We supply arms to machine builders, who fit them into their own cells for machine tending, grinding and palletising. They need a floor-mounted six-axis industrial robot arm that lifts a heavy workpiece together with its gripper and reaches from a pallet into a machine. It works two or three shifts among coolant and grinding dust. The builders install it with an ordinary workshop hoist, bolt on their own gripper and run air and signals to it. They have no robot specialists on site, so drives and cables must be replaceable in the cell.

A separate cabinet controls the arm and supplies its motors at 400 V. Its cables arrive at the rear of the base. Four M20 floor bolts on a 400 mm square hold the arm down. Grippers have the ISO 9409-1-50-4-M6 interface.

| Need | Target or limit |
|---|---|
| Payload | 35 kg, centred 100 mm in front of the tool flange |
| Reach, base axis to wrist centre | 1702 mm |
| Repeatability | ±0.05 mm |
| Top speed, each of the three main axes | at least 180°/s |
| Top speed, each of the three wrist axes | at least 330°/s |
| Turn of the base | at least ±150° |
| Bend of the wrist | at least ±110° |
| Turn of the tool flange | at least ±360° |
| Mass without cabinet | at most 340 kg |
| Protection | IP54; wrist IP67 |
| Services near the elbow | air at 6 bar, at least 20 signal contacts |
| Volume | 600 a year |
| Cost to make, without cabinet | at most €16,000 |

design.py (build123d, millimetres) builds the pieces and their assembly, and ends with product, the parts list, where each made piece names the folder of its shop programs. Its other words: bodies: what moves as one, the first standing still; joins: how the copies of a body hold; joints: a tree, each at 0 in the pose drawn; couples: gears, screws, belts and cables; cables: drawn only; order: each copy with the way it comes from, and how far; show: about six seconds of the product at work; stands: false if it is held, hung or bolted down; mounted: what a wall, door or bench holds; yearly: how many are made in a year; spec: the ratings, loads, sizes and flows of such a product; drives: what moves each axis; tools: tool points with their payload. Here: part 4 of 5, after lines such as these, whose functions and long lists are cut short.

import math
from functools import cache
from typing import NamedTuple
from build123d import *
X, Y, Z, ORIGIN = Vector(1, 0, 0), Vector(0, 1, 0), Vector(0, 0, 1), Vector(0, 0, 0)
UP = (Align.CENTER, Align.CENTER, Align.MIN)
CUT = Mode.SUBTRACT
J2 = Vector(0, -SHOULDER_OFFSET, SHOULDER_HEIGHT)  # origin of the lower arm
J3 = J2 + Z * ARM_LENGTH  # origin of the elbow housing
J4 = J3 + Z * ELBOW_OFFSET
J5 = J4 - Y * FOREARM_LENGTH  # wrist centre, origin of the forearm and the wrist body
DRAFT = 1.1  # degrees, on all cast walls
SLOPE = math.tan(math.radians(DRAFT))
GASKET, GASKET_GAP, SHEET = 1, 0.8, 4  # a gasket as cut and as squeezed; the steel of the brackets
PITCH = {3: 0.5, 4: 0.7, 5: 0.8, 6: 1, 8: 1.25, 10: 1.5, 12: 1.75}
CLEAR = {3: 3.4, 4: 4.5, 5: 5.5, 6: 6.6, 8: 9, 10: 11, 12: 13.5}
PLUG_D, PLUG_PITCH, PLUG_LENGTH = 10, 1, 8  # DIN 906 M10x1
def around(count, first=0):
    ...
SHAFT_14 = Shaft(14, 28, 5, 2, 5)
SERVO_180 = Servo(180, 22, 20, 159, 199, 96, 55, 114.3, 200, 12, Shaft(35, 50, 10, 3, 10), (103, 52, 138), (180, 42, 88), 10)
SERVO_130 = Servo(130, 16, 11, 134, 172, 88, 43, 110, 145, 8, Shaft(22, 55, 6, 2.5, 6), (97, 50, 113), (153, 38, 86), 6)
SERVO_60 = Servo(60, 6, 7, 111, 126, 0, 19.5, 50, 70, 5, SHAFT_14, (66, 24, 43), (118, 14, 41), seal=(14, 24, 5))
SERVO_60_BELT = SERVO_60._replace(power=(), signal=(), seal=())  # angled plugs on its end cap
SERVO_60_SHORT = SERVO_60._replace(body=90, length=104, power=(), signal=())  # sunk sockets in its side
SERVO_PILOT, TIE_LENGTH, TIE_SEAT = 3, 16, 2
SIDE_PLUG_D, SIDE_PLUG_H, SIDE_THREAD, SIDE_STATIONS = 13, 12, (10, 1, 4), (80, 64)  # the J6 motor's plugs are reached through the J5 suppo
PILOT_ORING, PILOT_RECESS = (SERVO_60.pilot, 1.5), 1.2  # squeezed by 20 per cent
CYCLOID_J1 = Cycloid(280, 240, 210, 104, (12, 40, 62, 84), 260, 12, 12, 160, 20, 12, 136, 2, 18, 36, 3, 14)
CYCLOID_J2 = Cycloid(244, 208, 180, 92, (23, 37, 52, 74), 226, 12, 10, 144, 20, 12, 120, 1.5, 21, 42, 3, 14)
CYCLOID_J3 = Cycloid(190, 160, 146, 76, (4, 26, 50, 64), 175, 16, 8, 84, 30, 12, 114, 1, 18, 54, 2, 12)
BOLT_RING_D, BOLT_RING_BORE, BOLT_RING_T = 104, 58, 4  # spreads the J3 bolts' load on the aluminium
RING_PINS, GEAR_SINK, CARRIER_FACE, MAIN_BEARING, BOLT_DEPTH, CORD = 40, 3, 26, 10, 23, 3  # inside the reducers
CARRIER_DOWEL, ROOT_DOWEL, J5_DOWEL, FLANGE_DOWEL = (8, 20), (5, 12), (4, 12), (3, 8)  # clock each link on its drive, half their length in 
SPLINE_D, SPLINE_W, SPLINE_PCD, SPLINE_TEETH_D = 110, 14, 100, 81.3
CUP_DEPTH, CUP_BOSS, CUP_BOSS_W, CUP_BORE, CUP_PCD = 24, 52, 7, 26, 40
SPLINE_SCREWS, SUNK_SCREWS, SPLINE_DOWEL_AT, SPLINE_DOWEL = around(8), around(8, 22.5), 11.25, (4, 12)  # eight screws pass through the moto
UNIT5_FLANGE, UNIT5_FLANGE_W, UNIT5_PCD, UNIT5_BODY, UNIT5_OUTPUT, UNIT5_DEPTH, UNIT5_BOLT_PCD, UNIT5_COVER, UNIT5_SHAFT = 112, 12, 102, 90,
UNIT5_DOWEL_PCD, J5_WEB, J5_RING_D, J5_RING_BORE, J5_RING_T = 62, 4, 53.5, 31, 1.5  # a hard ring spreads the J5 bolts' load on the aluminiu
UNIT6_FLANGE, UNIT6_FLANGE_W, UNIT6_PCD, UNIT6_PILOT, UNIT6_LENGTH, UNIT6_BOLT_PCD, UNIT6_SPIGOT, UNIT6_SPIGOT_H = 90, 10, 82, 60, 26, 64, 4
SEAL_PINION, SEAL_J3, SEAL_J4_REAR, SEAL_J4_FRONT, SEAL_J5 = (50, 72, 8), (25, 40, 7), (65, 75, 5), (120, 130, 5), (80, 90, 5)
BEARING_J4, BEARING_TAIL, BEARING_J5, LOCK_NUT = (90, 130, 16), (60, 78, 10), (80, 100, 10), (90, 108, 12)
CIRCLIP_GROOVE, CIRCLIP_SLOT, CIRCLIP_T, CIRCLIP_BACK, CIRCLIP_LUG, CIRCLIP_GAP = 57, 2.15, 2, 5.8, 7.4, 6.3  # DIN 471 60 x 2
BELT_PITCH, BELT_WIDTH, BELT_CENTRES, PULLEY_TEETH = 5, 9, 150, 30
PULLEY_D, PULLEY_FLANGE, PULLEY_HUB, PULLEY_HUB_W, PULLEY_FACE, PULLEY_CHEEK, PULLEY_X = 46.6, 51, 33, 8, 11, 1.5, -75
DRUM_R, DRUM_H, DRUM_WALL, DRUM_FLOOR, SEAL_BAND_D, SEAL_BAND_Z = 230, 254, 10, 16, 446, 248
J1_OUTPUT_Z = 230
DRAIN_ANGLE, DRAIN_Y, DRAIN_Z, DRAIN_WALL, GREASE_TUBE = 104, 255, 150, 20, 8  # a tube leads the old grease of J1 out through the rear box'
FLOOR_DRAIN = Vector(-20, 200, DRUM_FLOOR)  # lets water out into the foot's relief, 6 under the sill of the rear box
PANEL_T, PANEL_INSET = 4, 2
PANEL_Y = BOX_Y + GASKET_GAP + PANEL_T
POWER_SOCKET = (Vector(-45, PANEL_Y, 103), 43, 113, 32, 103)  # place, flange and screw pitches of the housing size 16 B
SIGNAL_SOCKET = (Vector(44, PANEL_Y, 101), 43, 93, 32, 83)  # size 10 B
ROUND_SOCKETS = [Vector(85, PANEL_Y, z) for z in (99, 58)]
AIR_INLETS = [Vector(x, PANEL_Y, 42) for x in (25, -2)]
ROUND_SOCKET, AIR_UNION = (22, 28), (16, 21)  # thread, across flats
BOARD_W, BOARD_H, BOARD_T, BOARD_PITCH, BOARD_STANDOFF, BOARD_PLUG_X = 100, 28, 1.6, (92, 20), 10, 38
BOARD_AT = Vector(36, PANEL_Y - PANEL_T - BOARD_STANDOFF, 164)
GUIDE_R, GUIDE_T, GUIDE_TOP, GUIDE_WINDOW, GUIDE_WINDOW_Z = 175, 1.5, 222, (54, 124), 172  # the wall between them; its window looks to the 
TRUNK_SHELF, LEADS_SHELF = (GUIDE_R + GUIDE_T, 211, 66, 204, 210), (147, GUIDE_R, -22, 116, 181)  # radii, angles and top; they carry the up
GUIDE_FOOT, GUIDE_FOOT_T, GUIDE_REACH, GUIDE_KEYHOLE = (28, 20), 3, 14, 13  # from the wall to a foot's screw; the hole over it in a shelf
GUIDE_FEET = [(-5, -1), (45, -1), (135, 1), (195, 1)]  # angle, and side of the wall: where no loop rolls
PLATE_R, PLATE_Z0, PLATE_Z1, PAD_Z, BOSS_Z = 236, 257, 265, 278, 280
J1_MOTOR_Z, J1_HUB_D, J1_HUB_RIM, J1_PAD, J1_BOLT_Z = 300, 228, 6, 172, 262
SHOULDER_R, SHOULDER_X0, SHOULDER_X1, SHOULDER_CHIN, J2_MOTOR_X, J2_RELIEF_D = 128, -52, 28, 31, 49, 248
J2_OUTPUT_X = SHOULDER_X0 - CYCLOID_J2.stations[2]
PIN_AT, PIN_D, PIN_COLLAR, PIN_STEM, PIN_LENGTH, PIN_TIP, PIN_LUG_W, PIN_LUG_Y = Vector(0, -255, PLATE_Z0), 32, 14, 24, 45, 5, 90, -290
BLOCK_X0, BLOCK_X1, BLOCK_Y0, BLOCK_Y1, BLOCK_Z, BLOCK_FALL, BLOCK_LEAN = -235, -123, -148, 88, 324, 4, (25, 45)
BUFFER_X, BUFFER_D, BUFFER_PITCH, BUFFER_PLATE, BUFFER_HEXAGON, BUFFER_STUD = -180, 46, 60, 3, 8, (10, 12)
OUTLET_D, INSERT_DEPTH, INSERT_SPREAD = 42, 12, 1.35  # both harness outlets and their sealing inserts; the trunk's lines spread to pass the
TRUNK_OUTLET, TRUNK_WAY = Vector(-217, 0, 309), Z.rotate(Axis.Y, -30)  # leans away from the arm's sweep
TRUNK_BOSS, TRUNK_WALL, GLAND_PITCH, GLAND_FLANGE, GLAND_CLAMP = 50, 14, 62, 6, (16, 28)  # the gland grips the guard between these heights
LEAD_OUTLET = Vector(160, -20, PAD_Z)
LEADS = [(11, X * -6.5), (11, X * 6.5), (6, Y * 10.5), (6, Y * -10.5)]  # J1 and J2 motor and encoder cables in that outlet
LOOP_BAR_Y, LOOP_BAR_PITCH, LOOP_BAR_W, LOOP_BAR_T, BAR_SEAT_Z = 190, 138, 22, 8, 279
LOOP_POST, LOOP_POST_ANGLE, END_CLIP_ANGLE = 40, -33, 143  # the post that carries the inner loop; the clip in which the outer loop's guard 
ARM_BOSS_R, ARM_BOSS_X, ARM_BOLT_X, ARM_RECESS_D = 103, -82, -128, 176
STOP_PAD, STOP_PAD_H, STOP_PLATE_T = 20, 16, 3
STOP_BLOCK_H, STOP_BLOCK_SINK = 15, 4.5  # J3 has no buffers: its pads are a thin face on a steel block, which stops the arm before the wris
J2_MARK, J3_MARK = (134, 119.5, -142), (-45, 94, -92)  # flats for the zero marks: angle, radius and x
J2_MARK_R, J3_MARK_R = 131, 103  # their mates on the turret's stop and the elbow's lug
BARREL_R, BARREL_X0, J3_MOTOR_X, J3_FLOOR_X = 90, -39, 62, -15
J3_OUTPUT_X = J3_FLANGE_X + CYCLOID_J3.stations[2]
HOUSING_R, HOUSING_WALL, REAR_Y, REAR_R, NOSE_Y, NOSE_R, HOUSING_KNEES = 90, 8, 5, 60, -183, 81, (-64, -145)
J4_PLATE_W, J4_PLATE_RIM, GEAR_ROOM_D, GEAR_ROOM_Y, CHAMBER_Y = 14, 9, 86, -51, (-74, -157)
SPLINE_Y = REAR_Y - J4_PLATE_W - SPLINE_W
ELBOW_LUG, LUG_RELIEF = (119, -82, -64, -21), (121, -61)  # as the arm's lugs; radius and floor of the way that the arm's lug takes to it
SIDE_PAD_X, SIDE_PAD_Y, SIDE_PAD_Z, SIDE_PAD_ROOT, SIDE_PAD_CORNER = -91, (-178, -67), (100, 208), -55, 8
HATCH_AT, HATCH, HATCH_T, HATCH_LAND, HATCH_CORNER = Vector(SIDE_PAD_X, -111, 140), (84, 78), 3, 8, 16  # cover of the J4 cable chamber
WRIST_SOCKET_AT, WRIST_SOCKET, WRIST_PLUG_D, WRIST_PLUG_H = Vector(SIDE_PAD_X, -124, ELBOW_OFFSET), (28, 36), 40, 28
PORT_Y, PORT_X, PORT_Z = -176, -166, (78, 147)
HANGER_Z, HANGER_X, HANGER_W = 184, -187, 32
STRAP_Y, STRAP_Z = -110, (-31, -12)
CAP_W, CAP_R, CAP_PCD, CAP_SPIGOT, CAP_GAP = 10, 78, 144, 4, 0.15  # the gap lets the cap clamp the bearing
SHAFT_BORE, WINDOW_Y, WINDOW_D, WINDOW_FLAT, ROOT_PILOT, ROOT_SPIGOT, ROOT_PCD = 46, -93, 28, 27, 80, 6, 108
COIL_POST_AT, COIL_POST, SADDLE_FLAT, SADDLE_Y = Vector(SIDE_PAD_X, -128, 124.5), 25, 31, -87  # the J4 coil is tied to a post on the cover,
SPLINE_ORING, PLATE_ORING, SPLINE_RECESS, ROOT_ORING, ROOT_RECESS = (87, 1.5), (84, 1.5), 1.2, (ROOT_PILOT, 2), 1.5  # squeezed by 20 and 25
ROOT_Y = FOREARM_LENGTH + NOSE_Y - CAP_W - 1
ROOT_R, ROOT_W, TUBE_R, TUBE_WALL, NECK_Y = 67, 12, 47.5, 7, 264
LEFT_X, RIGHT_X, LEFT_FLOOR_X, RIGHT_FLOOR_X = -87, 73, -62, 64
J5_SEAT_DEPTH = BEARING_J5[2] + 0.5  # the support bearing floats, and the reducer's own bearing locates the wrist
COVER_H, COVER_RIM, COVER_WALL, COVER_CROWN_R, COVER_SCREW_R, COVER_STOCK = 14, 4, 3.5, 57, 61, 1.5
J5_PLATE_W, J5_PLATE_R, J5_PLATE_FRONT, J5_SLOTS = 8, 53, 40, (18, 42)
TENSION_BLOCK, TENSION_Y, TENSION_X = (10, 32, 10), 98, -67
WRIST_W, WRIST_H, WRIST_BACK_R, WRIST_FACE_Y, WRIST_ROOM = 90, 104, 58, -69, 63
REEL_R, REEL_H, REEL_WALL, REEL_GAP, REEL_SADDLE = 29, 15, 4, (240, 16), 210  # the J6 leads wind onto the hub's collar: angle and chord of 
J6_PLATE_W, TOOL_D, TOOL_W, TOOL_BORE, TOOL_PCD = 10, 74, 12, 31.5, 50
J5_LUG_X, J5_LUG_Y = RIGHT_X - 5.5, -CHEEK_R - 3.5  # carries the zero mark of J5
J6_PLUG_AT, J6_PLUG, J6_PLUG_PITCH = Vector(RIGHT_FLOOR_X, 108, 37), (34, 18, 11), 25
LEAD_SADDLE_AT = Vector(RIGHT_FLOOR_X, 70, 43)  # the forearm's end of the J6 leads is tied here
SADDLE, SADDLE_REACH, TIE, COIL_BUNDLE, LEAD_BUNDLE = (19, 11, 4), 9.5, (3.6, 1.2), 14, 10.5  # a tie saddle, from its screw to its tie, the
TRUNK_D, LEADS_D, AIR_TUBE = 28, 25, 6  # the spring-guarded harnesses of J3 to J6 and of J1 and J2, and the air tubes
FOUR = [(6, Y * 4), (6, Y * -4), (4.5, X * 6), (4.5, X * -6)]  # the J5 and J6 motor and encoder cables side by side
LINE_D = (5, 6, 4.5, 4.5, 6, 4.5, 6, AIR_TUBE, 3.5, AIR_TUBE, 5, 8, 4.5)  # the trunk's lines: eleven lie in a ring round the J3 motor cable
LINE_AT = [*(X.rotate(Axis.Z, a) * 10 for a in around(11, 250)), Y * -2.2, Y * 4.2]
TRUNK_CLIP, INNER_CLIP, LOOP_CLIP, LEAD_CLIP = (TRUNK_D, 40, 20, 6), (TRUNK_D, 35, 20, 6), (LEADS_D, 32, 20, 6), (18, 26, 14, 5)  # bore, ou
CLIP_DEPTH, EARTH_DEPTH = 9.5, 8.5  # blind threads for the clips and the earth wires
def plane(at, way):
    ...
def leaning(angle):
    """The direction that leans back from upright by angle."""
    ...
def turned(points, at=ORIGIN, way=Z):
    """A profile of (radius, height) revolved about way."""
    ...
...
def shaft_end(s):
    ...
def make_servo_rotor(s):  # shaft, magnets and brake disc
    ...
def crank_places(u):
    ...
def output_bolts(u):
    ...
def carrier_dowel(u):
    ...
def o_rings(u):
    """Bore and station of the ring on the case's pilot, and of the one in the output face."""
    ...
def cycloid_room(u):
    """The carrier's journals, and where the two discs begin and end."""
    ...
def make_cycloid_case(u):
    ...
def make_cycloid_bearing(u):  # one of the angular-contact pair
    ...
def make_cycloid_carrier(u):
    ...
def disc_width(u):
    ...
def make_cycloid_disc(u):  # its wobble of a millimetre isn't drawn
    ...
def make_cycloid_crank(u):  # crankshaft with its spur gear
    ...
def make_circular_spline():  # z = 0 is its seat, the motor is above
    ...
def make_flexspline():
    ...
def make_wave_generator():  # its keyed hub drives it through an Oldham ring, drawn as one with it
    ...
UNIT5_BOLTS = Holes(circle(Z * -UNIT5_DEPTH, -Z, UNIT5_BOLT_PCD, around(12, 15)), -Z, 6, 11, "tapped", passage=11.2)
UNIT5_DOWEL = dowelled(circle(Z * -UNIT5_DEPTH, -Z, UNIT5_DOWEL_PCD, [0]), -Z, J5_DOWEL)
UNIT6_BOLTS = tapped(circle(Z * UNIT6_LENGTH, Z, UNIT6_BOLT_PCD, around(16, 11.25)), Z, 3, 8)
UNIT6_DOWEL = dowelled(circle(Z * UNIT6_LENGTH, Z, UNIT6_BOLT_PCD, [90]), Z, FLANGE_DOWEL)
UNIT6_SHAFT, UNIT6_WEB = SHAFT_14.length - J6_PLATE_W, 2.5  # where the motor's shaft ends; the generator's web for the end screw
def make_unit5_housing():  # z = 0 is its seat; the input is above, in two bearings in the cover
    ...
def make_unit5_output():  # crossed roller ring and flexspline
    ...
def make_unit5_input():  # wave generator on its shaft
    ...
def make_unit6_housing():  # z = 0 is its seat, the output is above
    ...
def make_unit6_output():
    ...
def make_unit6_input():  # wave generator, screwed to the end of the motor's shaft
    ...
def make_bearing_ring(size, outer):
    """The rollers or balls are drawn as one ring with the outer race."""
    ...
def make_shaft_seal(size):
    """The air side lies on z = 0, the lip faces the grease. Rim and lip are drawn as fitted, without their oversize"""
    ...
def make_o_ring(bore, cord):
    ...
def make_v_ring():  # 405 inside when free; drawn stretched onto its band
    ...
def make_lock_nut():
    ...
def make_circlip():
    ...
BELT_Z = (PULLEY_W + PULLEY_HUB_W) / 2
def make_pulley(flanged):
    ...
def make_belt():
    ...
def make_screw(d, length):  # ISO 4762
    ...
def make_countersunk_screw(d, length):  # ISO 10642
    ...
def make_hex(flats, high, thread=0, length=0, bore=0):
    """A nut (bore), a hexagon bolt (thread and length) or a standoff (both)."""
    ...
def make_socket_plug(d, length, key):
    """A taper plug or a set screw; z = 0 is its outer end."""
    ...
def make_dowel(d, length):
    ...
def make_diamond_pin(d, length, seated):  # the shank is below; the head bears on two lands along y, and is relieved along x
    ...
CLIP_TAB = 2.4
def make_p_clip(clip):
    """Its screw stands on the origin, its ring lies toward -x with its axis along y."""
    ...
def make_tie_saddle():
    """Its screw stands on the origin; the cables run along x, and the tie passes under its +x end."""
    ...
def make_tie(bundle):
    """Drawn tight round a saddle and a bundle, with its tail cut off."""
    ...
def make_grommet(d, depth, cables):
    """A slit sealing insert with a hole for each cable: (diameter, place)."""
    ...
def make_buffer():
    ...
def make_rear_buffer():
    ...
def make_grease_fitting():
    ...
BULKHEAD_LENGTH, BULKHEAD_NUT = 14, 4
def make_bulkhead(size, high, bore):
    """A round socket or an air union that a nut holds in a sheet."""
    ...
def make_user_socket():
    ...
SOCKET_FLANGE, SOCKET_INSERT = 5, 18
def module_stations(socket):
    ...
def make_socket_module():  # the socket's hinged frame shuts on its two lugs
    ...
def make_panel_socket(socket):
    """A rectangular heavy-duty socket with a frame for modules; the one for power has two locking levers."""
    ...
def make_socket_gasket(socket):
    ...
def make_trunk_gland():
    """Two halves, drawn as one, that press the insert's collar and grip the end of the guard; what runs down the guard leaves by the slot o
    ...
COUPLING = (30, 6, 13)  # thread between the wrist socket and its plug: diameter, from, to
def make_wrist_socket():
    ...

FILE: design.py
def make_wrist_plug():
    r, (d, z0, z1) = WRIST_PLUG_D / 2, COUPLING
    with BuildPart() as plug:
        add(turned([(d / 2, z0), (r - 2, z0), (r - 2, 11), (r, 11), (r, WRIST_PLUG_H - 6), (r - 4, WRIST_PLUG_H), (0, WRIST_PLUG_H), (0, z1), (d / 2, z1)]))
        add([disc(WRIST_PLUG_D + 2, z, z + 0.8, bore=WRIST_PLUG_D - 1.6) for z in (15, 19)], mode=CUT)
    return plug.part


def make_sealing_washer(size):
    with BuildPart() as washer:
        add(disc(size[1], 0, GASKET, bore=size[0]))
    return washer.part


TERMINAL_T, TERMINAL_MOUTH = 0.8, Vector(18, 0, 2.5)


def make_earth_terminal():  # the teeth of its eye bite into the bare seat
    with BuildPart() as terminal:
        with BuildSketch():
            Circle(4.25)
            add(oblong(0, 9, -1.7, 1.7))
            Circle(2.15, mode=CUT)
            with PolarLocations(4.25, 8, 45, 270, endpoint=True):
                Rectangle(2, 0.8, mode=CUT)
        extrude(amount=TERMINAL_T)
        add(disc(4.9, 7.8, TERMINAL_MOUTH.X, at=Z * TERMINAL_MOUTH.Z, way=X))
    return terminal.part


def make_j6_plug():  # socket and plug, mated
    length, width, high = J6_PLUG
    with BuildPart() as plug:
        extrude(oblong(-5, 5, -J6_PLUG_PITCH / 2 - 4, J6_PLUG_PITCH / 2 + 4, 2), 2.5)
        Box(length, width, high, align=UP)
        with GridLocations(0, J6_PLUG_PITCH, 1, 2):
            Hole(CLEAR[3] / 2)
    return plug.part


def make_side_plug():
    with BuildPart() as plug:
        add(turned([(0, -SIDE_THREAD[2]), (SIDE_THREAD[0] / 2, -SIDE_THREAD[2]), (SIDE_THREAD[0] / 2, 0), (SIDE_PLUG_D / 2, 0), (SIDE_PLUG_D / 2, SIDE_PLUG_H - 5),
                    (SIDE_PLUG_D / 2 - 2, SIDE_PLUG_H), (0, SIDE_PLUG_H)]))
    return plug.part


# ================================================================ where the units stand
def frame(at, way, across):
    return Plane(at, x_dir=across - way * across.dot(way), z_dir=way).location


REDUCERS = [(CYCLOID_J1, frame(Z * J1_OUTPUT_Z, Z, Y)), (CYCLOID_J2, frame(J2 + X * J2_OUTPUT_X, -X, Z)), (CYCLOID_J3, frame(J3 + X * J3_OUTPUT_X, X, Y))]
MOTORS = [frame(Z * J1_MOTOR_Z, Z, Y), frame(J2 + X * J2_MOTOR_X, X, Y), frame(J3 + X * J3_MOTOR_X, X, -Z), frame(J4 + Y * REAR_Y, Y, -Z),
          frame(J5 + Vector(LEFT_FLOOR_X, BELT_CENTRES, 0), X, Y), frame(J5 + Y * WRIST_FACE_Y, Y, X)]
SERVOS = [SERVO_180, SERVO_180, SERVO_130, SERVO_60, SERVO_60_BELT, SERVO_60_SHORT]
ROTORS = [place * Rot(0, 0, turn) for place, turn in zip(MOTORS, (0, 90, 90, 0, 0, 0))]
SHAFT_ENDS = [place * Pos(0, 0, -s.shaft.length) for place, s in zip(ROTORS, SERVOS)]
WAVE_SET = frame(J4 + Y * SPLINE_Y, Y, -Z)
J4_SHAFT = frame(J4 + Y * SHAFT_Y, -Y, X)
UNIT5 = frame(J5 + X * LEFT_FLOOR_X, -X, Y)
UNIT6 = frame(J5 + Y * (WRIST_FACE_Y - J6_PLATE_W), -Y, X)
PULLEYS = [frame(J5 + Vector(PULLEY_X, y, 0), -X, Y) for y in (BELT_CENTRES, 0)]
PORTS = frame(J3 + Vector(SIDE_PAD_X, PORT_Y, PORT_MID), Y, -X)
HANGER_AT = frame(J3 + Vector(SIDE_PAD_X, WRIST_SOCKET_AT.Y, HANGER_Z - SHEET), Z, -X)
HATCH_PLACE = frame(J3 + HATCH_AT, -X, Y)
WRIST_COUPLING = HATCH_PLACE * Pos(HATCH_SOCKET + Z * (HATCH_T + 2 * GASKET_GAP))
BOARD = frame(BOARD_AT, -Y, X)
HUB = frame(J5 + X * WRIST_W / 2, X, Y)
GLAND = frame(TRUNK_OUTLET, TRUNK_WAY, Y)
INSERT = plane(TRUNK_OUTLET, TRUNK_WAY).location
GUIDE_FOOT_PLACES = [frame(p, Z, p * side) for p, (_, side) in zip(GUIDE_SCREWS, GUIDE_FEET)]
COIL_POST_PLACE = frame(J3 + COIL_POST_AT - X * GASKET_GAP, X, -Z)
SADDLES = [COIL_POST_PLACE * Pos(0, 0, COIL_POST), J4_SHAFT * frame(SHAFT["saddle screw"].at[0], X, -Y), frame(J5 + LEAD_SADDLE_AT, X, -Y),
           HUB * frame(HUB_SADDLE, Z, X.rotate(Axis.Z, REEL_SADDLE - 90))]  # both ends of the J4 coil, and both ends of the J6 leads
POST_AT = TURRET["post screw"].at[0]
CLIPS = [frame(BASE_CLIP, Z, -BASE_CLIP), frame(Vector(0, LOOP_BAR_Y, PLATE_Z0 - LOOP_BAR_T) + BAR_CLIP, -Z, -Y), *(frame(J2 + at, way, -Y) for at, way in ARM_CLIPS),
         frame(END_CLIP, -Z, -END_CLIP)]
LOOP_CLIPS = [frame(*LEADS_CLIP, Z), frame(POST_AT - Z * LOOP_POST, -Z, -POST_AT)]
HANGING_CLIP = HANGER_AT * Pos(*HANGER_CLIP) * Rot(180, 0, 0) * Rot(0, 0, -90)
EARTHS = [(ORIGIN, BASE, Y), (ORIGIN, TURRET, -X), (J2, ARM, -Z), (J3, ELBOW, -Z), (J5, FOREARM, Y + Z)]  # each link's origin and features, and the way its terminal points
TERMINALS = [*(frame(p - Y * PANEL_T, -Y, X.rotate(Axis.Y, turn)) for p, turn in zip(EARTH_SCREWS, (-160, -25))),
             *(frame(origin + link["earth screw"].at[0], link["earth screw"].way, way) for origin, link, way in EARTHS)]
STRAP_CLIP = frame(J3 + Vector(0, STRAP_Y - SHEET, STRAP_Z[1]), -Y, -Z)
PADS = [Pos(J2) * p.location for p in pad_planes()]
PLUGS = [(ORIGIN, BASE["grease outlet"]), (ORIGIN, TURRET["J1 grease inlet"]), (ORIGIN, TURRET["J2 grease outlet"]), (J2, ARM["J2 grease inlet"]), (J2, ARM["J3 grease outlet"]),
         *((J3, ELBOW[name]) for name in ("J3 grease inlet", "J4 grease inlet", "J4 grease outlet", "J4 bearing port")), (J5, FOREARM["leak test port"])]
FITTINGS = [plane(BASE["drain"].at[0], BASE["drain"].way), plane(DRAIN[0] - DRAIN[1] * DRAIN_WALL, -DRAIN[1])]
STOP_MARK = J2 + leaning(J2_MARK[0]) * J2_MARK_R
MARKS = [("Base", BASE_MARK, Y, X), ("Turret", Vector(0, PLATE_R + 7, PLATE_Z1 - 1), Z, X),  # a pair for each of J1 to J5: what bears it, place, way out, and across its line
         ("Turret", STOP_MARK + X * (BLOCK_X1 - 1 + (STOP_MARK.Z - PLATE_Z0) * SLOPE), -X.rotate(Axis.Y, DRAFT), leaning(J2_MARK[0] + 90)),
         ("Lower arm", *mark_flat(J2_MARK, J2), leaning(J2_MARK[0] + 90)), ("Lower arm", *mark_flat(J3_MARK, J3), leaning(J3_MARK[0] + 90)),
         ("Elbow housing", J3 + leaning(J3_MARK[0]) * J3_MARK_R + X * ELBOW_LUG[1], -X, leaning(J3_MARK[0] + 90)),
         ("J4 bearing cap", J4 + Vector(0, NOSE_Y - CAP_W, CAP_R - 5), -Y, X), ("Forearm", J5 + Vector(0, ROOT_Y - ROOT_W, ROOT_R - 5), -Y, X),
         ("Forearm", J5 + Vector(J5_LUG_X, J5_LUG_Y, 0), -Y, Z), ("Wrist body", J5 + Vector(WRIST_W / 2, WRIST_FACE_Y + 5, 0), X, Z)]


def screws(holes, grip, length, place=Location()):
    """Cap screws for these holes, with their heads grip above the mouths."""
    place = Pos(place) if isinstance(place, Vector) else place
    return [place * p * make_screw(holes.d, length) for p in holes.places(grip)]


def seal_place(origin, seat, step, size, lip_in=True):
    """A shaft seal on the floor of a seat's step."""
    floor = origin + seat.at - seat.way * seat.steps[step][1]
    return plane(floor + seat.way * size[2], -seat.way).location if lip_in else plane(floor, seat.way).location


def motors(make, servo):
    part = make(servo)
    return [place * part for place, s in zip(MOTORS, SERVOS) if s is servo]


def motor_seal(k):
    return MOTORS[k] * Pos(0, 0, SERVOS[k].seal[2] - SERVO_PILOT) * Rot(180, 0, 0) * make_shaft_seal(SERVOS[k].seal)


def motor_bearings(servo):
    _, front, rear, *_, width = servo_rooms(servo)
    return each([place * Pos(0, 0, z) for place, s in zip(MOTORS, SERVOS) if s is servo for z in (front - width, rear)], make_servo_bearing(servo))


def tie_bolts(servo):
    return each([place * Pos(p) for place, s in zip(MOTORS, SERVOS) if s is servo for p in tie_holes(s).at], make_screw(servo.tie, TIE_LENGTH))


def reducer_pair(k, make, width, outside):
    """Two copies at the ends of the discs' room, outside or inside it."""
    unit, place = REDUCERS[k]
    _, z0, z1 = cycloid_room(unit)
    return each([place * Pos(0, 0, z) for z in ((z0, z1 - width) if outside else (z0 - width, z1))], make(unit))


def cranks(k):
    unit, place = REDUCERS[k]
    part = make_cycloid_crank(unit)
    return [place * Rot(0, 0, a) * Pos(crank_places(unit)[0]) * part for a in around(unit.cranks)]


def reducer(k, make):
    return REDUCERS[k][1] * make(REDUCERS[k][0])


def reducer_ring(k, which):
    bore, z = o_rings(REDUCERS[k][0])[which]
    return REDUCERS[k][1] * Pos(0, 0, z) * make_o_ring(bore, CORD)


def end_screw(k, grip, length):
    return screws(shaft_end(SERVOS[k]), grip, length, ROTORS[k])[0]


def dowels(holes, size, place):
    """Dowel pins that stand half out of these holes."""
    place = Pos(place) if isinstance(place, Vector) else place
    return each([place * p for p in holes.places(-size[1] / 2)], make_dowel(*size))


def diamond_pin(holes, size, place, centre=ORIGIN, gap=1):
    """A diamond pin in the last of these holes, gap off its floor, relieved toward the axis through centre."""
    at, seated = holes.at[-1], holes.depth - gap
    return place * frame(at - holes.way * seated, holes.way, at - centre) * make_diamond_pin(*size, seated)


def each(places, part):
    return [place * part for place in places]


def on_bracket(spots, z, turn=180):
    return [PORTS * Pos(x, y, z) * Rot(turn, 0, 0) for x, y in spots]


def outside_panel(points, lift=0):
    return [frame(p + Y * lift, Y, X) for p in points]


def modules(socket):
    return each(outside_panel([socket[0] + Z * z for z in module_stations(socket)], GASKET_GAP), make_socket_module())


def shelf_place(shelf):
    return Pos(0, 0, shelf[4] - GUIDE_T) * Rot(0, 0, (shelf[2] + shelf[3]) / 2)


if __name__ == "__main__":
    cover, gasket = make_wrist_cover(), make_cover_gasket()
    covers = [frame(J5 + Vector(x, BELT_CENTRES / 2, 0), way, Y) for x, way in ((LEFT_X, -X), (RIGHT_X, X))]
    panel = frame(Y * PANEL_Y, -Y, X)
    assembly = Compound(children=[
        make_base(),  # Base-1
        make_turret(),  # Turret-1
        Pos(J2) * make_lower_arm(),  # Lower arm-1
        Pos(J3) * make_elbow_housing(),  # Elbow housing-1
        Pos(J5) * make_forearm(),  # Forearm-1
        Pos(J5) * make_wrist_body(),  # Wrist body-1
        UNIT6 * Pos(0, 0, UNIT6_LENGTH) * make_tool_flange(),  # Tool flange-1
        *each([p * Pos(0, 0, GASKET_GAP) for p in covers], cover),  # Wrist cover
        *each(covers, gasket),  # Cover gasket
        *screws(FOREARM["left cover screws"], GASKET_GAP + COVER_RIM, 12, J5),  # Cover screw
        *screws(FOREARM["right cover screws"], GASKET_GAP + COVER_RIM, 12, J5),  # Cover screw
        # motors
        *motors(make_servo_case, SERVO_180),  # Servo 180 case
        *motors(make_servo_stator, SERVO_180),  # Servo 180 stator
        *motors(make_servo_brake, SERVO_180),  # Servo 180 brake
        *motors(make_servo_encoder, SERVO_180),  # Servo 180 encoder
        *motor_bearings(SERVO_180),  # Servo 180 bearing
        *tie_bolts(SERVO_180),  # Servo 180 tie bolt
        *each(ROTORS[:2], make_servo_rotor(SERVO_180)),  # Servo 180 rotor
        *motors(make_servo_case, SERVO_130),  # Servo 130 case
        *motors(make_servo_stator, SERVO_130),  # Servo 130 stator
        *motors(make_servo_brake, SERVO_130),  # Servo 130 brake
        *motors(make_servo_encoder, SERVO_130),  # Servo 130 encoder
        *motor_bearings(SERVO_130),  # Servo 130 bearing
        *tie_bolts(SERVO_130),  # Servo 130 tie bolt
        *each(ROTORS[2:3], make_servo_rotor(SERVO_130)),  # Servo 130 rotor
        *motors(make_servo_case, SERVO_60),  # Servo 60 case
        *motors(make_servo_stator, SERVO_60),  # Servo 60 stator
        *motors(make_servo_brake, SERVO_60),  # Servo 60 brake
        *motors(make_servo_encoder, SERVO_60),  # Servo 60 encoder
        *motor_bearings(SERVO_60),  # Servo 60 bearing
        motor_seal(3),  # Servo 60 seal-1
        *each(ROTORS[3:4], make_servo_rotor(SERVO_60)),  # Servo 60 rotor
        *motors(make_servo_case, SERVO_60_BELT),  # Servo 60 belt case
        *motors(make_servo_stator, SERVO_60_BELT),  # Servo 60 belt stator
        *motors(make_servo_brake, SERVO_60_BELT),  # Servo 60 belt brake
        *motors(make_servo_encoder, SERVO_60_BELT),  # Servo 60 belt encoder
        *motor_bearings(SERVO_60_BELT),  # Servo 60 belt bearing
        *each(ROTORS[4:5], make_servo_rotor(SERVO_60_BELT)),  # Servo 60 belt rotor
        *motors(make_servo_case, SERVO_60_SHORT),  # Servo 60 short case
        *motors(make_servo_stator, SERVO_60_SHORT),  # Servo 60 short stator
        *motors(make_servo_brake, SERVO_60_SHORT),  # Servo 60 short brake
        *motors(make_servo_encoder, SERVO_60_SHORT),  # Servo 60 short encoder
        *motor_bearings(SERVO_60_SHORT),  # Servo 60 short bearing
        motor_seal(5),  # Servo 60 short seal-1
        *each(ROTORS[5:], make_servo_rotor(SERVO_60_SHORT)),  # Servo 60 short rotor
        *each([place * Pos(0, 0, -PILOT_RECESS / 2) for place in MOTORS[3::2]], make_o_ring(*PILOT_ORING)),  # Motor O ring
        # cycloidal reducers
        reducer(0, make_cycloid_case),  # J1 reducer case-1
        reducer(0, make_cycloid_carrier),  # J1 reducer carrier-1
        *reducer_pair(0, make_cycloid_bearing, MAIN_BEARING, True),  # J1 reducer bearing
        *reducer_pair(0, make_cycloid_disc, disc_width(CYCLOID_J1), False),  # J1 reducer disc
        *cranks(0),  # J1 reducer crank
        reducer_ring(0, 0),  # J1 case O ring-1
        reducer_ring(0, 1),  # J1 carrier O ring-1
        reducer(1, make_cycloid_case),  # J2 reducer case-1
        reducer(1, make_cycloid_carrier),  # J2 reducer carrier-1
        *reducer_pair(1, make_cycloid_bearing, MAIN_BEARING, True),  # J2 reducer bearing
        *reducer_pair(1, make_cycloid_disc, disc_width(CYCLOID_J2), False),  # J2 reducer disc
        *cranks(1),  # J2 reducer crank
        reducer_ring(1, 0),  # J2 case O ring-1
        reducer_ring(1, 1),  # J2 carrier O ring-1
        reducer(2, make_cycloid_case),  # J3 reducer case-1
        reducer(2, make_cycloid_carrier),  # J3 reducer carrier-1
        *reducer_pair(2, make_cycloid_bearing, MAIN_BEARING, True),  # J3 reducer bearing
        *reducer_pair(2, make_cycloid_disc, disc_width(CYCLOID_J3), False),  # J3 reducer disc
        *cranks(2),  # J3 reducer crank
        reducer_ring(2, 0),  # J3 case O ring-1
        reducer_ring(2, 1),  # J3 carrier O ring-1
        *[diamond_pin(carrier_dowel(unit), CARRIER_DOWEL, place) for unit, place in REDUCERS],  # Carrier dowel
        # J1
        SHAFT_ENDS[0] * make_j1_pinion(),  # J1 pinion-1
        end_screw(0, PINION_J1.reach, 55),  # J1 pinion screw-1
        *each([seal_place(ORIGIN, TURRET[f"J{k} motor seat"], 1, SEAL_PINION) for k in (1, 2)], make_shaft_seal(SEAL_PINION)),  # Pinion seal
        *screws(BASE["case screws"], CYCLOID_J1.stations[2] - CYCLOID_J1.stations[1], 45),  # J1 case screw
        *screws(output_bolts(CYCLOID_J1), J1_BOLT_Z - J1_OUTPUT_Z, 50, REDUCERS[0][1]),  # J1 output bolt
        *screws(TURRET["J1 motor screws"], SERVO_180.flange, 40),  # Motor screw M12
        Pos(0, 0, SEAL_BAND_Z) * make_v_ring(),  # Drum seal-1
        Pos(PIN_AT) * make_stop_pin(),  # Stop pin-1
        Pos(PIN_AT - Z * PIN_LENGTH) * make_stop_sleeve(),  # Stop sleeve-1
        Pos(0, PIN_AT.Y, BOSS_Z) * make_hex(18, 10.8, bore=PIN_STUD),  # Stop pin nut-1
        Pos(0, LOOP_BAR_Y, PLATE_Z0 - LOOP_BAR_T) * make_loop_bar(),  # Loop bar-1
        *each(TURRET["bar screws"].places(), make_screw(8, 30)),  # Loop bar screw
        frame(POST_AT, -Z, X) * make_hex(13, LOOP_POST, 6, CLIP_DEPTH, 6),  # Loop post-1
        *each([p.location for p in FITTINGS], make_grease_fitting()),  # Grease fitting
        Pos(FLOOR_DRAIN) * make_socket_plug(PLUG_D, PLUG_LENGTH, 5),  # Drain plug-1
        Pos(0, 0, GUIDE_Z) * Rot(0, 0, sum(GUIDE_WINDOW) / 2) * make_lane_wall(),  # Lane wall-1
        shelf_place(TRUNK_SHELF) * make_trunk_shelf(),  # Trunk shelf-1
        shelf_place(LEADS_SHELF) * make_leads_shelf(),  # Leads shelf-1
        *each(GUIDE_FOOT_PLACES, make_guide_foot()),  # Guide foot
        *screws(BASE["guide screws"], GUIDE_FOOT_T, 10),  # Guide screw
        INSERT * make_grommet(OUTLET_D, INSERT_DEPTH, [(d, at * INSERT_SPREAD) for d, at in zip(LINE_D, LINE_AT)]),  # Trunk insert-1
        GLAND * make_trunk_gland(),  # Trunk gland-1
        *screws(TURRET["gland screws"], GLAND_FLANGE, 16),  # Gland screw
        Pos(LEAD_OUTLET) * make_grommet(OUTLET_D, INSERT_DEPTH, LEADS),  # Lead grommet-1
        # J2
        SHAFT_ENDS[1] * make_j2_pinion(),  # J2 pinion-1

        end_screw(1, PINION_J2.reach - PINION_J2.sink, 110),  # J2 pinion screw-1
        *screws(TURRET["case screws"], CYCLOID_J2.stations[2] - CYCLOID_J2.stations[1], 35),  # J2 case screw
        *screws(output_bolts(CYCLOID_J2), J2_OUTPUT_X - ARM_BOLT_X, 45, REDUCERS[1][1]),  # J2 output bolt
        *screws(TURRET["J2 motor screws"], SERVO_180.flange, 40),  # Motor screw M12
        frame(*block_face(0), X) * make_buffer(),  # Buffer-1
        *screws(TURRET["buffer screws"], BUFFER_PLATE, 16),  # Buffer screw
        frame(*block_face(1), X) * make_rear_buffer(),  # Rear buffer-1
        *each(PADS[:2], make_stop_pad_plate()),  # Stop pad plate
        *each([p * Pos(0, 0, STOP_PLATE_T) for p in PADS[:2]], make_stop_pad()),  # Stop pad
        *[s for k in (1, 2) for s in screws(ARM[f"pad screws {k}"], STOP_PLATE_T, 12, J2)],  # Stop pad screw
        Pos(J2) * ARM["stud 1"].places()[0] * make_hex(19, 17, 8, 8, 8),  # Long hose stud-1
        Pos(J2) * ARM["stud 2"].places()[0] * make_hex(13, 8, 8, 8, 6),  # Short hose stud-1
        # J3
        SHAFT_ENDS[2] * make_j3_pinion(),  # J3 pinion-1
        end_screw(2, PINION_J3.reach, 75),  # J3 pinion screw-1
        seal_place(J3, ELBOW["motor seat"], 2, SEAL_J3) * make_shaft_seal(SEAL_J3),  # J3 pinion seal-1
        *screws(ARM["case screws"], CYCLOID_J3.stations[2] - CYCLOID_J3.stations[1], 40, J2),  # J3 case screw
        frame(J3 + X * J3_FLOOR_X, X, Y) * make_j3_bolt_ring(),  # J3 bolt ring-1
        *screws(output_bolts(CYCLOID_J3), J3_FLOOR_X + BOLT_RING_T - J3_OUTPUT_X, 45, REDUCERS[2][1]),  # J3 output bolt
        *screws(ELBOW["motor screws"], SERVO_130.flange, 30, J3),  # Motor screw M8
        *each(PADS[2:], make_stop_block()),  # Stop block
        *each([p * Pos(0, 0, STOP_BLOCK_H) for p in PADS[2:]], make_stop_face()),  # Stop face
        *[s for k in (3, 4) for s in screws(ARM[f"pad screws {k}"], STOP_BLOCK_H - STOP_BLOCK_SINK, 20, J2)],  # Stop block screw
        # J4
        J4_SHAFT * make_j4_shaft(),  # J4 shaft-1
        J4_SHAFT * Pos(0, 0, SHAFT_SEAT) * make_bearing_ring(BEARING_J4, True),  # J4 bearing outer ring-1
        J4_SHAFT * Pos(0, 0, SHAFT_SEAT) * make_bearing_ring(BEARING_J4, False),  # J4 bearing inner ring-1
        J4_SHAFT * Pos(0, 0, SHAFT_SEAT) * Rot(180, 0, 0) * make_lock_nut(),  # J4 lock nut-1
        frame(J4 + Y * NOSE_Y, -Y, X) * make_j4_bearing_cap(),  # J4 bearing cap-1
        frame(J4 + Y * (NOSE_Y - CAP_W + 0.5), Y, X) * make_shaft_seal(SEAL_J4_FRONT),  # J4 front seal-1
        seal_place(J3, ELBOW["tail seat"], 1, SEAL_J4_REAR, False) * make_shaft_seal(SEAL_J4_REAR),  # J4 rear seal-1
        J4_SHAFT * Pos(0, 0, TAIL_SEAT) * make_bearing_ring(BEARING_TAIL, True),  # J4 tail bearing outer ring-1
        J4_SHAFT * Pos(0, 0, TAIL_SEAT) * make_bearing_ring(BEARING_TAIL, False),  # J4 tail bearing inner ring-1
        J4_SHAFT * Pos(0, 0, TAIL_SEAT - CIRCLIP_T) * make_circlip(),  # J4 circlip-1
        *screws(ELBOW["cap screws"], CAP_W - CAP_SINK, 16, J3),  # J4 cap screw
        WAVE_SET * make_circular_spline(),  # J4 circular spline-1
        WAVE_SET * make_flexspline(),  # J4 flexspline-1
        WAVE_SET * make_wave_generator(),  # J4 wave generator-1
        end_screw(3, 3, 12),  # J4 generator screw-1
        *screws(SHAFT["cup screws"], CUP_BOSS_W, 20, J4_SHAFT),  # J4 cup screw
        Pos(J4 + Vector(0, WINDOW_Y, WINDOW_FLAT)) * make_grommet(WINDOW_D, 6, FOUR),  # Shaft grommet-1
        WAVE_SET * Pos(0, 0, SPLINE_W) * make_j4_motor_plate(),  # J4 motor plate-1
        WAVE_SET * Pos(0, 0, -SPLINE_RECESS / 2) * make_o_ring(*SPLINE_ORING),  # J4 spline O ring-1
        WAVE_SET * Pos(0, 0, SPLINE_W + SPLINE_RECESS / 2) * make_o_ring(*PLATE_ORING),  # J4 plate O ring-1
        *screws(ELBOW["spline screws"], SPLINE_W + J4_PLATE_RIM, 35, J3),  # J4 spline screw
        *screws(ELBOW["sunk spline screws"], SPLINE_W, 25, J3),  # J4 sunk spline screw
        diamond_pin(ELBOW["spline dowel"], SPLINE_DOWEL, Pos(J3), SPLINE_AT, 0.5),  # J4 spline dowel-1
        *[s for place in MOTORS[3::2] for s in screws(servo_holes(SERVO_60, ORIGIN, Z, 0), SERVO_60.flange, 16, place)],  # Motor screw M5
        J4_SHAFT * Pos(0, 0, SHAFT_END - ROOT_RECESS / 2) * make_o_ring(*ROOT_ORING),  # Forearm O ring-1
        *dowels(SHAFT["dowel"], ROOT_DOWEL, J4_SHAFT),  # Forearm dowel
        *screws(SHAFT["root screws"], ROOT_W, 20, J4_SHAFT),  # Forearm screw
        # J5
        UNIT5 * make_unit5_housing(),  # J5 reducer housing-1
        UNIT5 * make_unit5_output(),  # J5 reducer output-1
        UNIT5 * make_unit5_input(),  # J5 reducer input-1
        *screws(FOREARM["reducer screws"], UNIT5_FLANGE_W, 20, J5),  # J5 reducer screw
        diamond_pin(UNIT5_DOWEL, J5_DOWEL, UNIT5),  # J5 dowel-1
        frame(J5 + X * J5_BOLT_X, X, Y) * make_j5_bolt_ring(),  # J5 bolt ring-1
        *screws(UNIT5_BOLTS, J5_WEB + J5_RING_T, 12, UNIT5),  # J5 output bolt
        frame(J5 + X * (RIGHT_FLOOR_X - J5_SEAT_DEPTH), -X, Y) * make_shaft_seal(SEAL_J5),  # J5 seal-1
        HUB * make_j5_support_hub(),  # J5 support hub-1
        frame(J5 + X * RIGHT_FLOOR_X, -X, Y) * make_bearing_ring(BEARING_J5, True),  # J5 bearing outer ring-1
        frame(J5 + X * RIGHT_FLOOR_X, -X, Y) * make_bearing_ring(BEARING_J5, False),  # J5 bearing inner ring-1
        *screws(WRIST["hub screws"], HUB_W - HUB_SINK, 25, J5),  # J5 hub screw
        UNIT5 * Pos(BELT_CENTRES, 0, 0) * make_j5_motor_plate(),  # J5 motor plate-1
        *screws(servo_holes(SERVO_60, ORIGIN, Z, 0), SERVO_60.flange, 12, MOTORS[4]),  # J5 motor screw
        *screws(FOREARM["plate screws"], J5_PLATE_W, 16, J5),  # J5 plate screw
        UNIT5 * Pos(TENSION_Y, 0, 0) * make_tension_block(),  # Tension block-1
        *screws(FOREARM["block screws"], TENSION_BLOCK[2], 20, J5),  # Tension block screw
        frame(J5 + Vector(TENSION_X, BELT_CENTRES - J5_PLATE_FRONT - 25, 0), -Y, Z) * make_hex(7, 2.8, 4, 25),  # Tension bolt-1
        frame(J5 + Vector(TENSION_X, TENSION_Y - TENSION_BLOCK[0] / 2, 0), -Y, Z) * make_hex(7, 3.2, bore=4),  # Tension nut-1
        PULLEYS[0] * make_pulley(True),  # Pulley-1
        PULLEYS[1] * make_pulley(False),  # Plain pulley-1
        *each([p * frame(Vector(0, SHAFT_14.d / 2 + 8, z), Y, X) for p, z in zip(PULLEYS, (PULLEY_HUB_W / 2, BELT_Z))], make_socket_plug(5, 8, 2.5)),  # Pulley set screw
        PULLEYS[1] * Pos(0, 0, BELT_Z) * make_belt(),  # Belt-1
        # J6
        frame(J5 + Y * WRIST_FACE_Y, -Y, X) * make_j6_motor_plate(),  # J6 motor plate-1
        Pos(J5) * WRIST["dowels"].places(-7)[0] * make_dowel(*J6_DOWEL),  # J6 dowel-1
        diamond_pin(WRIST["dowels"], J6_DOWEL, Pos(J5)),  # J6 diamond pin-1
        UNIT6 * make_unit6_housing(),  # J6 reducer housing-1
        UNIT6 * make_unit6_output(),  # J6 reducer output-1
        UNIT6 * make_unit6_input(),  # J6 reducer input-1
        end_screw(5, UNIT6_WEB, 12),  # J6 generator screw-1
        *dowels(UNIT6_DOWEL, FLANGE_DOWEL, UNIT6),  # Tool flange dowel
        *screws(WRIST["reducer screws"], J6_PLATE_W + UNIT6_FLANGE_W, 30, J5),  # J6 reducer screw
        *screws(UNIT6_BOLTS, TOOL_W - TOOL_SINK, 8, UNIT6),  # Tool flange screw
        frame(J5 + J6_PLUG_AT, X, Y) * make_j6_plug(),  # J6 plug-1
        *screws(FOREARM["plug screws"], 2.5, 8, J5),  # J6 plug screw
        MOTORS[5] * SIDE_SOCKETS.places()[0] * make_side_plug(),  # J6 motor plug-1
        MOTORS[5] * SIDE_SOCKETS.places()[1] * make_side_plug(),  # J6 encoder plug-1
        # rear panel
        panel * make_connector_panel(),  # Connector panel-1
        panel * Pos(0, 0, PANEL_T) * make_panel_gasket(),  # Panel gasket-1
        *screws(BASE["panel screws"], GASKET_GAP + PANEL_T, 12),  # Panel screw
        *each(outside_panel(POWER_SOCKET[:1]), make_socket_gasket(POWER_SOCKET)),  # Power socket gasket
        *each(outside_panel(SIGNAL_SOCKET[:1]), make_socket_gasket(SIGNAL_SOCKET)),  # Encoder socket gasket
        *each(outside_panel(POWER_SOCKET[:1], GASKET_GAP), make_panel_socket(POWER_SOCKET)),  # Power socket
        *each(outside_panel(SIGNAL_SOCKET[:1], GASKET_GAP), make_panel_socket(SIGNAL_SOCKET)),  # Encoder socket
        *modules(POWER_SOCKET),  # Power module
        *modules(SIGNAL_SOCKET),  # Encoder module
        *screws(PANEL["socket screws"], GASKET_GAP + SOCKET_FLANGE, 10, panel),  # Socket screw
        *screws(PANEL["chain screws"], 0, 6, panel),  # Chain screw
        *each(outside_panel(EARTH_SCREWS), make_sealing_washer((4, 8))),  # Earth stud washer
        *screws(PANEL["earth screws"], GASKET_GAP, 10, panel),  # Earth stud
        *each(TERMINALS, make_earth_terminal()),  # Earth terminal
        *each([p * Pos(0, 0, TERMINAL_T) for p in TERMINALS[:2]], make_hex(7, 3.2, bore=4)),  # Earth nut
        *each([p * Pos(0, 0, TERMINAL_T) for p in TERMINALS[2:]], make_screw(4, 8)),  # Earth screw
        *each(outside_panel(ROUND_SOCKETS), make_sealing_washer(ROUND_SOCKET)),  # Round socket washer
        *each(outside_panel(AIR_INLETS), make_sealing_washer(AIR_UNION)),  # Air union washer
        *each(outside_panel(ROUND_SOCKETS, GASKET_GAP), make_bulkhead(ROUND_SOCKET, 14, 16)),  # Round socket
        *each(outside_panel(ROUND_SOCKETS, -PANEL_T - BULKHEAD_NUT), make_hex(ROUND_SOCKET[1] - 2, BULKHEAD_NUT, bore=ROUND_SOCKET[0])),  # Round socket nut
        *each(outside_panel(AIR_INLETS, GASKET_GAP) + on_bracket(PORT_UNIONS, 0), make_bulkhead(AIR_UNION, 13, AIR_TUBE)),  # Air union
        *each(outside_panel(AIR_INLETS, -PANEL_T - BULKHEAD_NUT) + on_bracket(PORT_UNIONS, SHEET, 0), make_hex(AIR_UNION[1], BULKHEAD_NUT, bore=AIR_UNION[0])),  # Air union nut
        BOARD * make_battery_board(),  # Battery board-1
        *each([BOARD * Pos(p - Z * BOARD_STANDOFF) for p in BOARD_POSTS], make_hex(5.5, BOARD_STANDOFF, 3, PANEL_T, 3)),  # Board standoff
        *each([BOARD * Pos(p + Z * BOARD_T) for p in BOARD_POSTS], make_screw(3, 6)),  # Board screw
        # harness fittings
        PORTS * make_port_bracket(),  # Port bracket-1
        HANGER_AT * make_harness_hanger(),  # Harness hanger-1
        *screws(ELBOW["bracket screws"], SHEET, 12, J3),  # Bracket screw
        *each(on_bracket(PORT_SOCKETS, 0), make_user_socket()),  # User socket
        *screws(USER_SOCKET_SCREWS, 2.5, 6, PORTS),  # User socket screw
        HATCH_PLACE * make_chamber_gasket(),  # Chamber gasket-1
        HATCH_PLACE * Pos(0, 0, GASKET_GAP) * make_chamber_cover(),  # Chamber cover-1
        *each([HATCH_PLACE * p for p in HATCH_HOLES.places(GASKET_GAP)], make_countersunk_screw(4, 10)),  # Chamber cover screw
        COIL_POST_PLACE * make_hex(7, COIL_POST, bore=4),  # Coil post-1
        *each(SADDLES, make_tie_saddle()),  # Tie saddle
        *each([p * Pos(0, 0, SADDLE[2]) for p in SADDLES], make_countersunk_screw(4, 10)),  # Saddle screw
        *each([p * Pos(X * SADDLE_REACH) for p in SADDLES[:2]], make_tie(COIL_BUNDLE)),  # Coil tie
        *each([p * Pos(X * SADDLE_REACH) for p in SADDLES[2:]], make_tie(LEAD_BUNDLE)),  # Lead tie
        WRIST_COUPLING * Pos(0, 0, -GASKET_GAP) * make_sealing_washer(WRIST_SOCKET),  # Wrist socket washer-1
        WRIST_COUPLING * make_wrist_socket(),  # Wrist socket-1
        WRIST_COUPLING * Pos(0, 0, -GASKET_GAP - HATCH_T - BULKHEAD_NUT) * make_hex(WRIST_SOCKET[1] - 4, BULKHEAD_NUT, bore=WRIST_SOCKET[0]),  # Wrist socket nut-1
        WRIST_COUPLING * make_wrist_plug(),  # Wrist plug-1
        frame(J3 + Y * STRAP_Y, -Y, X) * make_lead_strap(),  # Lead strap-1
        *screws(ELBOW["strap screws"], SHEET, 12, J3),  # Strap screw
        STRAP_CLIP * make_p_clip(LEAD_CLIP),  # Lead clip-1
        STRAP_CLIP * Pos(0, 0, CLIP_TAB) * make_screw(5, 12),  # Lead clip screw-1
        STRAP_CLIP * Pos(0, 0, -SHEET - 4.7) * make_hex(8, 4.7, bore=5),  # Lead clip nut-1
        *each(CLIPS, make_p_clip(INNER_CLIP)),  # Trunk clip
        *each([p * Pos(0, 0, CLIP_TAB) for p in CLIPS], make_screw(6, 10)),  # Trunk clip screw
        *each(LOOP_CLIPS, make_p_clip(LOOP_CLIP)),  # Loop clip
        *each([p * Pos(0, 0, CLIP_TAB) for p in LOOP_CLIPS], make_screw(6, 10)),  # Loop clip screw
        HANGING_CLIP * make_p_clip(TRUNK_CLIP),  # Hanger clip-1
        HANGING_CLIP * Pos(0, 0, -SHEET) * Rot(180, 0, 0) * make_screw(6, 12),  # Hanger clip screw-1
        HANGING_CLIP * Pos(0, 0, CLIP_TAB) * make_hex(10, 5.2, bore=6),  # Hanger clip nut-1
        *each([Pos(origin) * hole.places()[0] for origin, hole in PLUGS], make_socket_plug(PLUG_D, PLUG_LENGTH, 5)),  # Grease plug
        *each([frame(*mark[1:]) for mark in MARKS], make_zero_mark()),  # Zero mark
    ])


# ================================================================ the product
YELLOW, GREY, BLACK = "#e0a400 paint", "#3c3c3e paint", "#262628 paint"


def made(name, material, finish, **more):
    return {name: {"folder": name.lower().replace(" ", "_"), "material": material, "finish": finish, **more}}


def bought(name, what, material, finish, grams, threads=(), **more):
    return {name: {"bought": what, "material": material, "finish": finish, "grams": grams, **({"threads": list(threads)} if threads else {}), **more}}


def thread(male, d, pitch, z0, z1):
    return {"male": male, "d": d, "pitch": pitch, "from": [0, 0, z0], "to": [0, 0, z1]}


def servo_pieces(tag, s, what, grams):
    shares = {"case": ("aluminium", BLACK, 0.22), "stator": ("electrical steel and copper", "copper", 0.4), "brake": ("steel", "grey steel", 0.14),
              "encoder": ("plastic", "green plastic", 0.015), "bearing": ("bearing steel", "ground steel", 0.0125), "rotor": ("steel", "bright steel", 0.2),
              **({"seal": ("rubber", "black rubber", 0.0015)} if s.seal else {})}
    threads = {"rotor": shaft_end(s).threads(), "case": tie_holes(s).threads() if s.tie else SIDE_SOCKETS.threads() if s is SERVO_60_SHORT else []}
    return {name: piece for part, (material, finish, share) in shares.items()
            for name, piece in bought(f"Servo {tag} {part}", what, material, finish, round(share * grams), threads.get(part)).items()}


def cycloid_pieces(k, what, grams, finish):
    u = REDUCERS[k - 1][0]
    return {**bought(f"J{k} reducer case", what, "alloy steel", finish, round(0.34 * grams)),
            **bought(f"J{k} reducer bearing", what, "bearing steel", "ground steel", round(0.025 * grams)),
            **bought(f"J{k} reducer carrier", what, "alloy steel", "grey steel", round(0.42 * grams), output_bolts(u).threads()),
            **bought(f"J{k} reducer disc", what, "bearing steel", "ground steel", round(0.065 * grams)),
            **bought(f"J{k} reducer crank", what, "case-hardened steel", "bright steel", round(0.06 * grams / u.cranks)),
            **{f"J{k} {where} O ring": {"bought": f"ORING {bore}x{CORD}"} for where, (bore, _) in zip(("case", "carrier"), o_rings(u))}}


def seal_piece(name, size, grams):
    return bought(name, "rotary shaft seal {} x {} x {}, FKM".format(*size), "rubber", "black rubber", grams)


WAVE4 = "strain wave reducer, size 32 cup set with a keyed Oldham hub, spline with 16 screw holes and a blind dowel hole, M8 output holes, 80 to 1, 118 N m"
WAVE5 = "strain wave reducer, flat unit 32 with crossed roller output, 80 to 1, 83 N m at 2000 rpm, 117 continuous, 213 peak"
WAVE6 = "strain wave reducer, high-torque unit 20 with crossed roller output, 80 to 1, 44 N m at 2000 rpm, 61 continuous, 96 peak"
ROLLERS = "crossed roller bearing {} x {} x {}, preloaded (CC0), sealed both sides, with a grease groove".format(*BEARING_J4)
TAIL_BALLS, BALLS = "thin section ball bearing {} x {} x {}, open, clearance C2, 11.4 kN".format(*BEARING_TAIL), "thin section ball bearing {} x {} x {}, sealed".format(*BEARING_J5)
POWER_UNIT = "heavy-duty panel socket 16 B with two levers, IP65, 500 V, earth terminals on its frame, four clip-in modules: two with 3 contacts of 40 A and 4 of 10 A each, two with 20 of 16 A together"
SIGNAL_UNIT = "heavy-duty panel socket 10 B with cap, IP65, 50 V 5 A, 42 contacts in three clip-in modules"
# Screws are class 12.9; those of the forearm's root are tightened to 6 kN, which is 135 MPa under their heads and 470 N m by friction.
# The J4 spline's eight sunk screws bear on the spline itself at 9 kN, and the eight through the plate at 4.4 kN: 640 N m by friction, over the set's 568 in a collision.
SCREWS = {"Cover screw": "M4x12", "Servo 180 tie bolt": "M10x16", "Servo 130 tie bolt": "M6x16", "Motor screw M12": "M12x40", "Motor screw M8": "M8x30", "Motor screw M5": "M5x16",
          "J1 pinion screw": "M10x55", "J1 case screw": "M12x45", "J1 output bolt": "M12x50", "Loop bar screw": "M8x30", "Guide screw": "M6x10", "Gland screw": "M5x16",
          "J2 pinion screw": "M10x110", "J2 case screw": "M10x35", "J2 output bolt": "M12x45", "Buffer screw": "M6x16", "Stop pad screw": "M4x12",
          "J3 pinion screw": "M6x75", "J3 case screw": "M8x40", "J3 output bolt": "M12x45", "Stop block screw": "M4x20",
          "J4 cap screw": "M5x16", "J4 generator screw": "M5x12", "J4 cup screw": "M8x20", "J4 spline screw": "M5x35", "J4 sunk spline screw": "M5x25", "Forearm screw": "M6x20",
          "J5 reducer screw": "M4x20", "J5 output bolt": "M6x12", "J5 hub screw": "M4x25", "J5 motor screw": "M5x12", "J5 plate screw": "M5x16", "Tension block screw": "M4x20",
          "J6 generator screw": "M5x12", "J6 reducer screw": "M4x30", "J6 plug screw": "M3x8", "Tool flange screw": "M3x8",
          "Panel screw": "M4x12", "Socket screw": "M4x10", "Chain screw": "M3x6", "Earth stud": "M4x10", "Earth screw": "M4x8", "Board screw": "M3x6",
          "Bracket screw": "M5x12", "User socket screw": "M3x6", "Strap screw": "M4x12", "Lead clip screw": "M5x12", "Trunk clip screw": "M6x10", "Loop clip screw": "M6x10",
          "Hanger clip screw": "M6x12"}
DOWELS = {"Forearm dowel": ROOT_DOWEL, "J6 dowel": J6_DOWEL, "Tool flange dowel": FLANGE_DOWEL}
DIAMOND_PINS = {"Carrier dowel": (CARRIER_DOWEL, 6.2), "J4 spline dowel": (SPLINE_DOWEL, 0.9), "J5 dowel": (J5_DOWEL, 0.9), "J6 diamond pin": (J6_DOWEL, 1.2)}  # size, grams
PAINTED_OVER = ("Servo 180 tie bolt", "Servo 130 tie bolt", "Loop bar screw", "Motor screw M12", "Motor screw M8", "J2 case screw", "Forearm screw", "J6 reducer screw")
PIECES = {
    **made("Base", "cast iron", GREY), **made("Turret", "ductile iron", YELLOW), **made("Lower arm", "ductile iron", YELLOW),
    **made("Elbow housing", "aluminium A356", YELLOW), **made("Forearm", "aluminium A356", YELLOW), **made("Wrist body", "aluminium A356", YELLOW),

    **made("Wrist cover", "aluminium A356", YELLOW), **made("Cover gasket", "rubber NBR", "black rubber"), **made("Tool flange", "alloy steel 42CrMo4", "nickel"),
    **made("J1 pinion", "case-hardening steel 16MnCr5", "ground steel"), **made("J2 pinion", "case-hardening steel 16MnCr5", "ground steel"),
    **made("J3 pinion", "case-hardening steel 16MnCr5", "ground steel"), **made("J4 shaft", "steel C45", "bright steel"),
    **made("J4 bearing cap", "aluminium 6061-T6", YELLOW), **made("J4 motor plate", "aluminium 6061-T6", YELLOW), **made("J6 motor plate", "aluminium 6061-T6", YELLOW),
    **made("J5 support hub", "steel C45", "blackened steel"), **made("J5 motor plate", "mild steel S235", "zinc steel"), **made("Tension block", "mild steel S235", "zinc steel"),
    **made("J3 bolt ring", "structural steel S355", "zinc steel"), **made("J5 bolt ring", "spring steel", "blackened steel"),
    **made("Chamber cover", "mild steel S235", YELLOW), **made("Chamber gasket", "rubber NBR", "black rubber"),
    **made("Stop pin", "alloy steel 42CrMo4", YELLOW, threads=[thread(True, PIN_STUD, PITCH[PIN_STUD], PIN_STUD_LENGTH, PIN_STUD_LENGTH - PIN_THREAD)]),
    **made("Stop sleeve", "TPU", "#e0a400 plastic"), **made("Stop pad", "TPU", "#38342c plastic"), **made("Stop pad plate", "mild steel S235", "zinc steel"),
    **made("Stop block", "steel C45", "blackened steel"), **made("Stop face", "TPU", "#38342c plastic"),
    **made("Lane wall", "mild steel S235", "zinc steel"), **made("Trunk shelf", "mild steel S235", "zinc steel"), **made("Leads shelf", "mild steel S235", "zinc steel"),
    **made("Guide foot", "mild steel S235", "zinc steel"),
    **made("Loop bar", "mild steel S235", "zinc steel"), **made("Connector panel", "mild steel S235", "#98989a paint"), **made("Panel gasket", "rubber NBR", "black rubber"),
    **made("Port bracket", "structural steel S355", YELLOW), **made("Harness hanger", "structural steel S355", YELLOW), **made("Lead strap", "structural steel S355", YELLOW),
    **made("Zero mark", "stainless steel 304", "stainless steel"), **made("Battery board", "FR4", "green"),
    **servo_pieces("180", SERVO_180, "AC servo motor 180 frame, 400 V 3.5 kW, 22 N m, 3000 rpm top, 24 V brake, absolute encoder, thermal protector", 17000),
    **servo_pieces("130", SERVO_130, "AC servo motor 130 frame, 400 V 1.8 kW, 5.7 N m, 4500 rpm top, 24 V brake, absolute encoder, thermal protector", 8200),
    **servo_pieces("60", SERVO_60, "AC servo motor 60 frame with oil seal, 400 V 600 W, 1.9 N m, 6000 rpm top, 24 V brake, absolute encoder, thermal protector", 1900),
    **servo_pieces("60 belt", SERVO_60_BELT, "AC servo motor 60 frame with end plugs, 400 V 600 W, 1.9 N m, 6000 rpm top, 24 V brake, absolute encoder, thermal protector", 1900),
    **servo_pieces("60 short", SERVO_60_SHORT, "AC servo motor 60 frame with side sockets and oil seal, 400 V 400 W, 1.27 N m, 6500 rpm top, 24 V brake, absolute encoder, thermal protector", 1500),
    **cycloid_pieces(1, "two-stage cycloidal reducer, size 160, 80 to 1, 1568 N m", 26400, "grey steel"),
    **cycloid_pieces(2, "two-stage cycloidal reducer, size 130, 81 to 1, 1300 N m", 17400, YELLOW),
    **cycloid_pieces(3, "two-stage cycloidal reducer, size 60, 120 to 1, 600 N m", 9300, "bright steel"),
    **bought("J4 circular spline", WAVE4, "cast iron", "grey steel", 445), **bought("J4 flexspline", WAVE4, "alloy steel", "bright steel", 178),
    **bought("J4 wave generator", WAVE4, "bearing steel", "bright steel", 267),
    **bought("J5 reducer housing", WAVE5, "alloy steel", "grey steel", 1080), **bought("J5 reducer output", WAVE5, "bearing steel", "bright steel", 470, UNIT5_BOLTS.threads()),
    **bought("J5 reducer input", WAVE5, "alloy steel", "bright steel", 300),
    **bought("J6 reducer housing", WAVE6, "alloy steel", YELLOW, 450), **bought("J6 reducer output", WAVE6, "bearing steel", "bright steel", 380, UNIT6_BOLTS.threads()),
    **bought("J6 reducer input", WAVE6, "alloy steel", "bright steel", 130),
    **bought("J4 bearing outer ring", ROLLERS, "bearing steel", "ground steel", 470), **bought("J4 bearing inner ring", ROLLERS, "bearing steel", "ground steel", 280),
    **bought("J4 tail bearing outer ring", TAIL_BALLS, "bearing steel", "ground steel", 65), **bought("J4 tail bearing inner ring", TAIL_BALLS, "bearing steel", "ground steel", 40),
    **bought("J4 circlip", "shaft circlip DIN 471 60 x 2, groove 57 x 2.15", "spring steel", "blackened spring steel", 13, flexible=True),
    **bought("J5 bearing outer ring", BALLS, "bearing steel", "ground steel", 95), **bought("J5 bearing inner ring", BALLS, "bearing steel", "ground steel", 60),
    **bought("J4 lock nut", "slim slotted nut M90x2, self-locking", "steel", "blackened steel", 230, [thread(False, LOCK_NUT[0], SHAFT_PITCH, 0, LOCK_NUT[2])]),
    **seal_piece("Pinion seal", SEAL_PINION, 34), **seal_piece("J3 pinion seal", SEAL_J3, 11), **seal_piece("J4 rear seal", SEAL_J4_REAR, 12), **seal_piece("J4 front seal", SEAL_J4_FRONT, 22),
    **seal_piece("J5 seal", SEAL_J5, 15),  # pressed in flush with the floor of the bearing's seat; its lip looks outward, against water
    "J4 spline O ring": {"bought": "ORING {}x{}".format(*SPLINE_ORING)}, "Forearm O ring": {"bought": "ORING {}x{}".format(*ROOT_ORING)},
    "Motor O ring": {"bought": "ORING {}x{}".format(*PILOT_ORING)}, "J4 plate O ring": {"bought": "ORING {}x{}".format(*PLATE_ORING)},
    **bought("Drum seal", "V-ring seal 450 L, NBR, for shafts of 425 to 475", "rubber", "black rubber", 60),
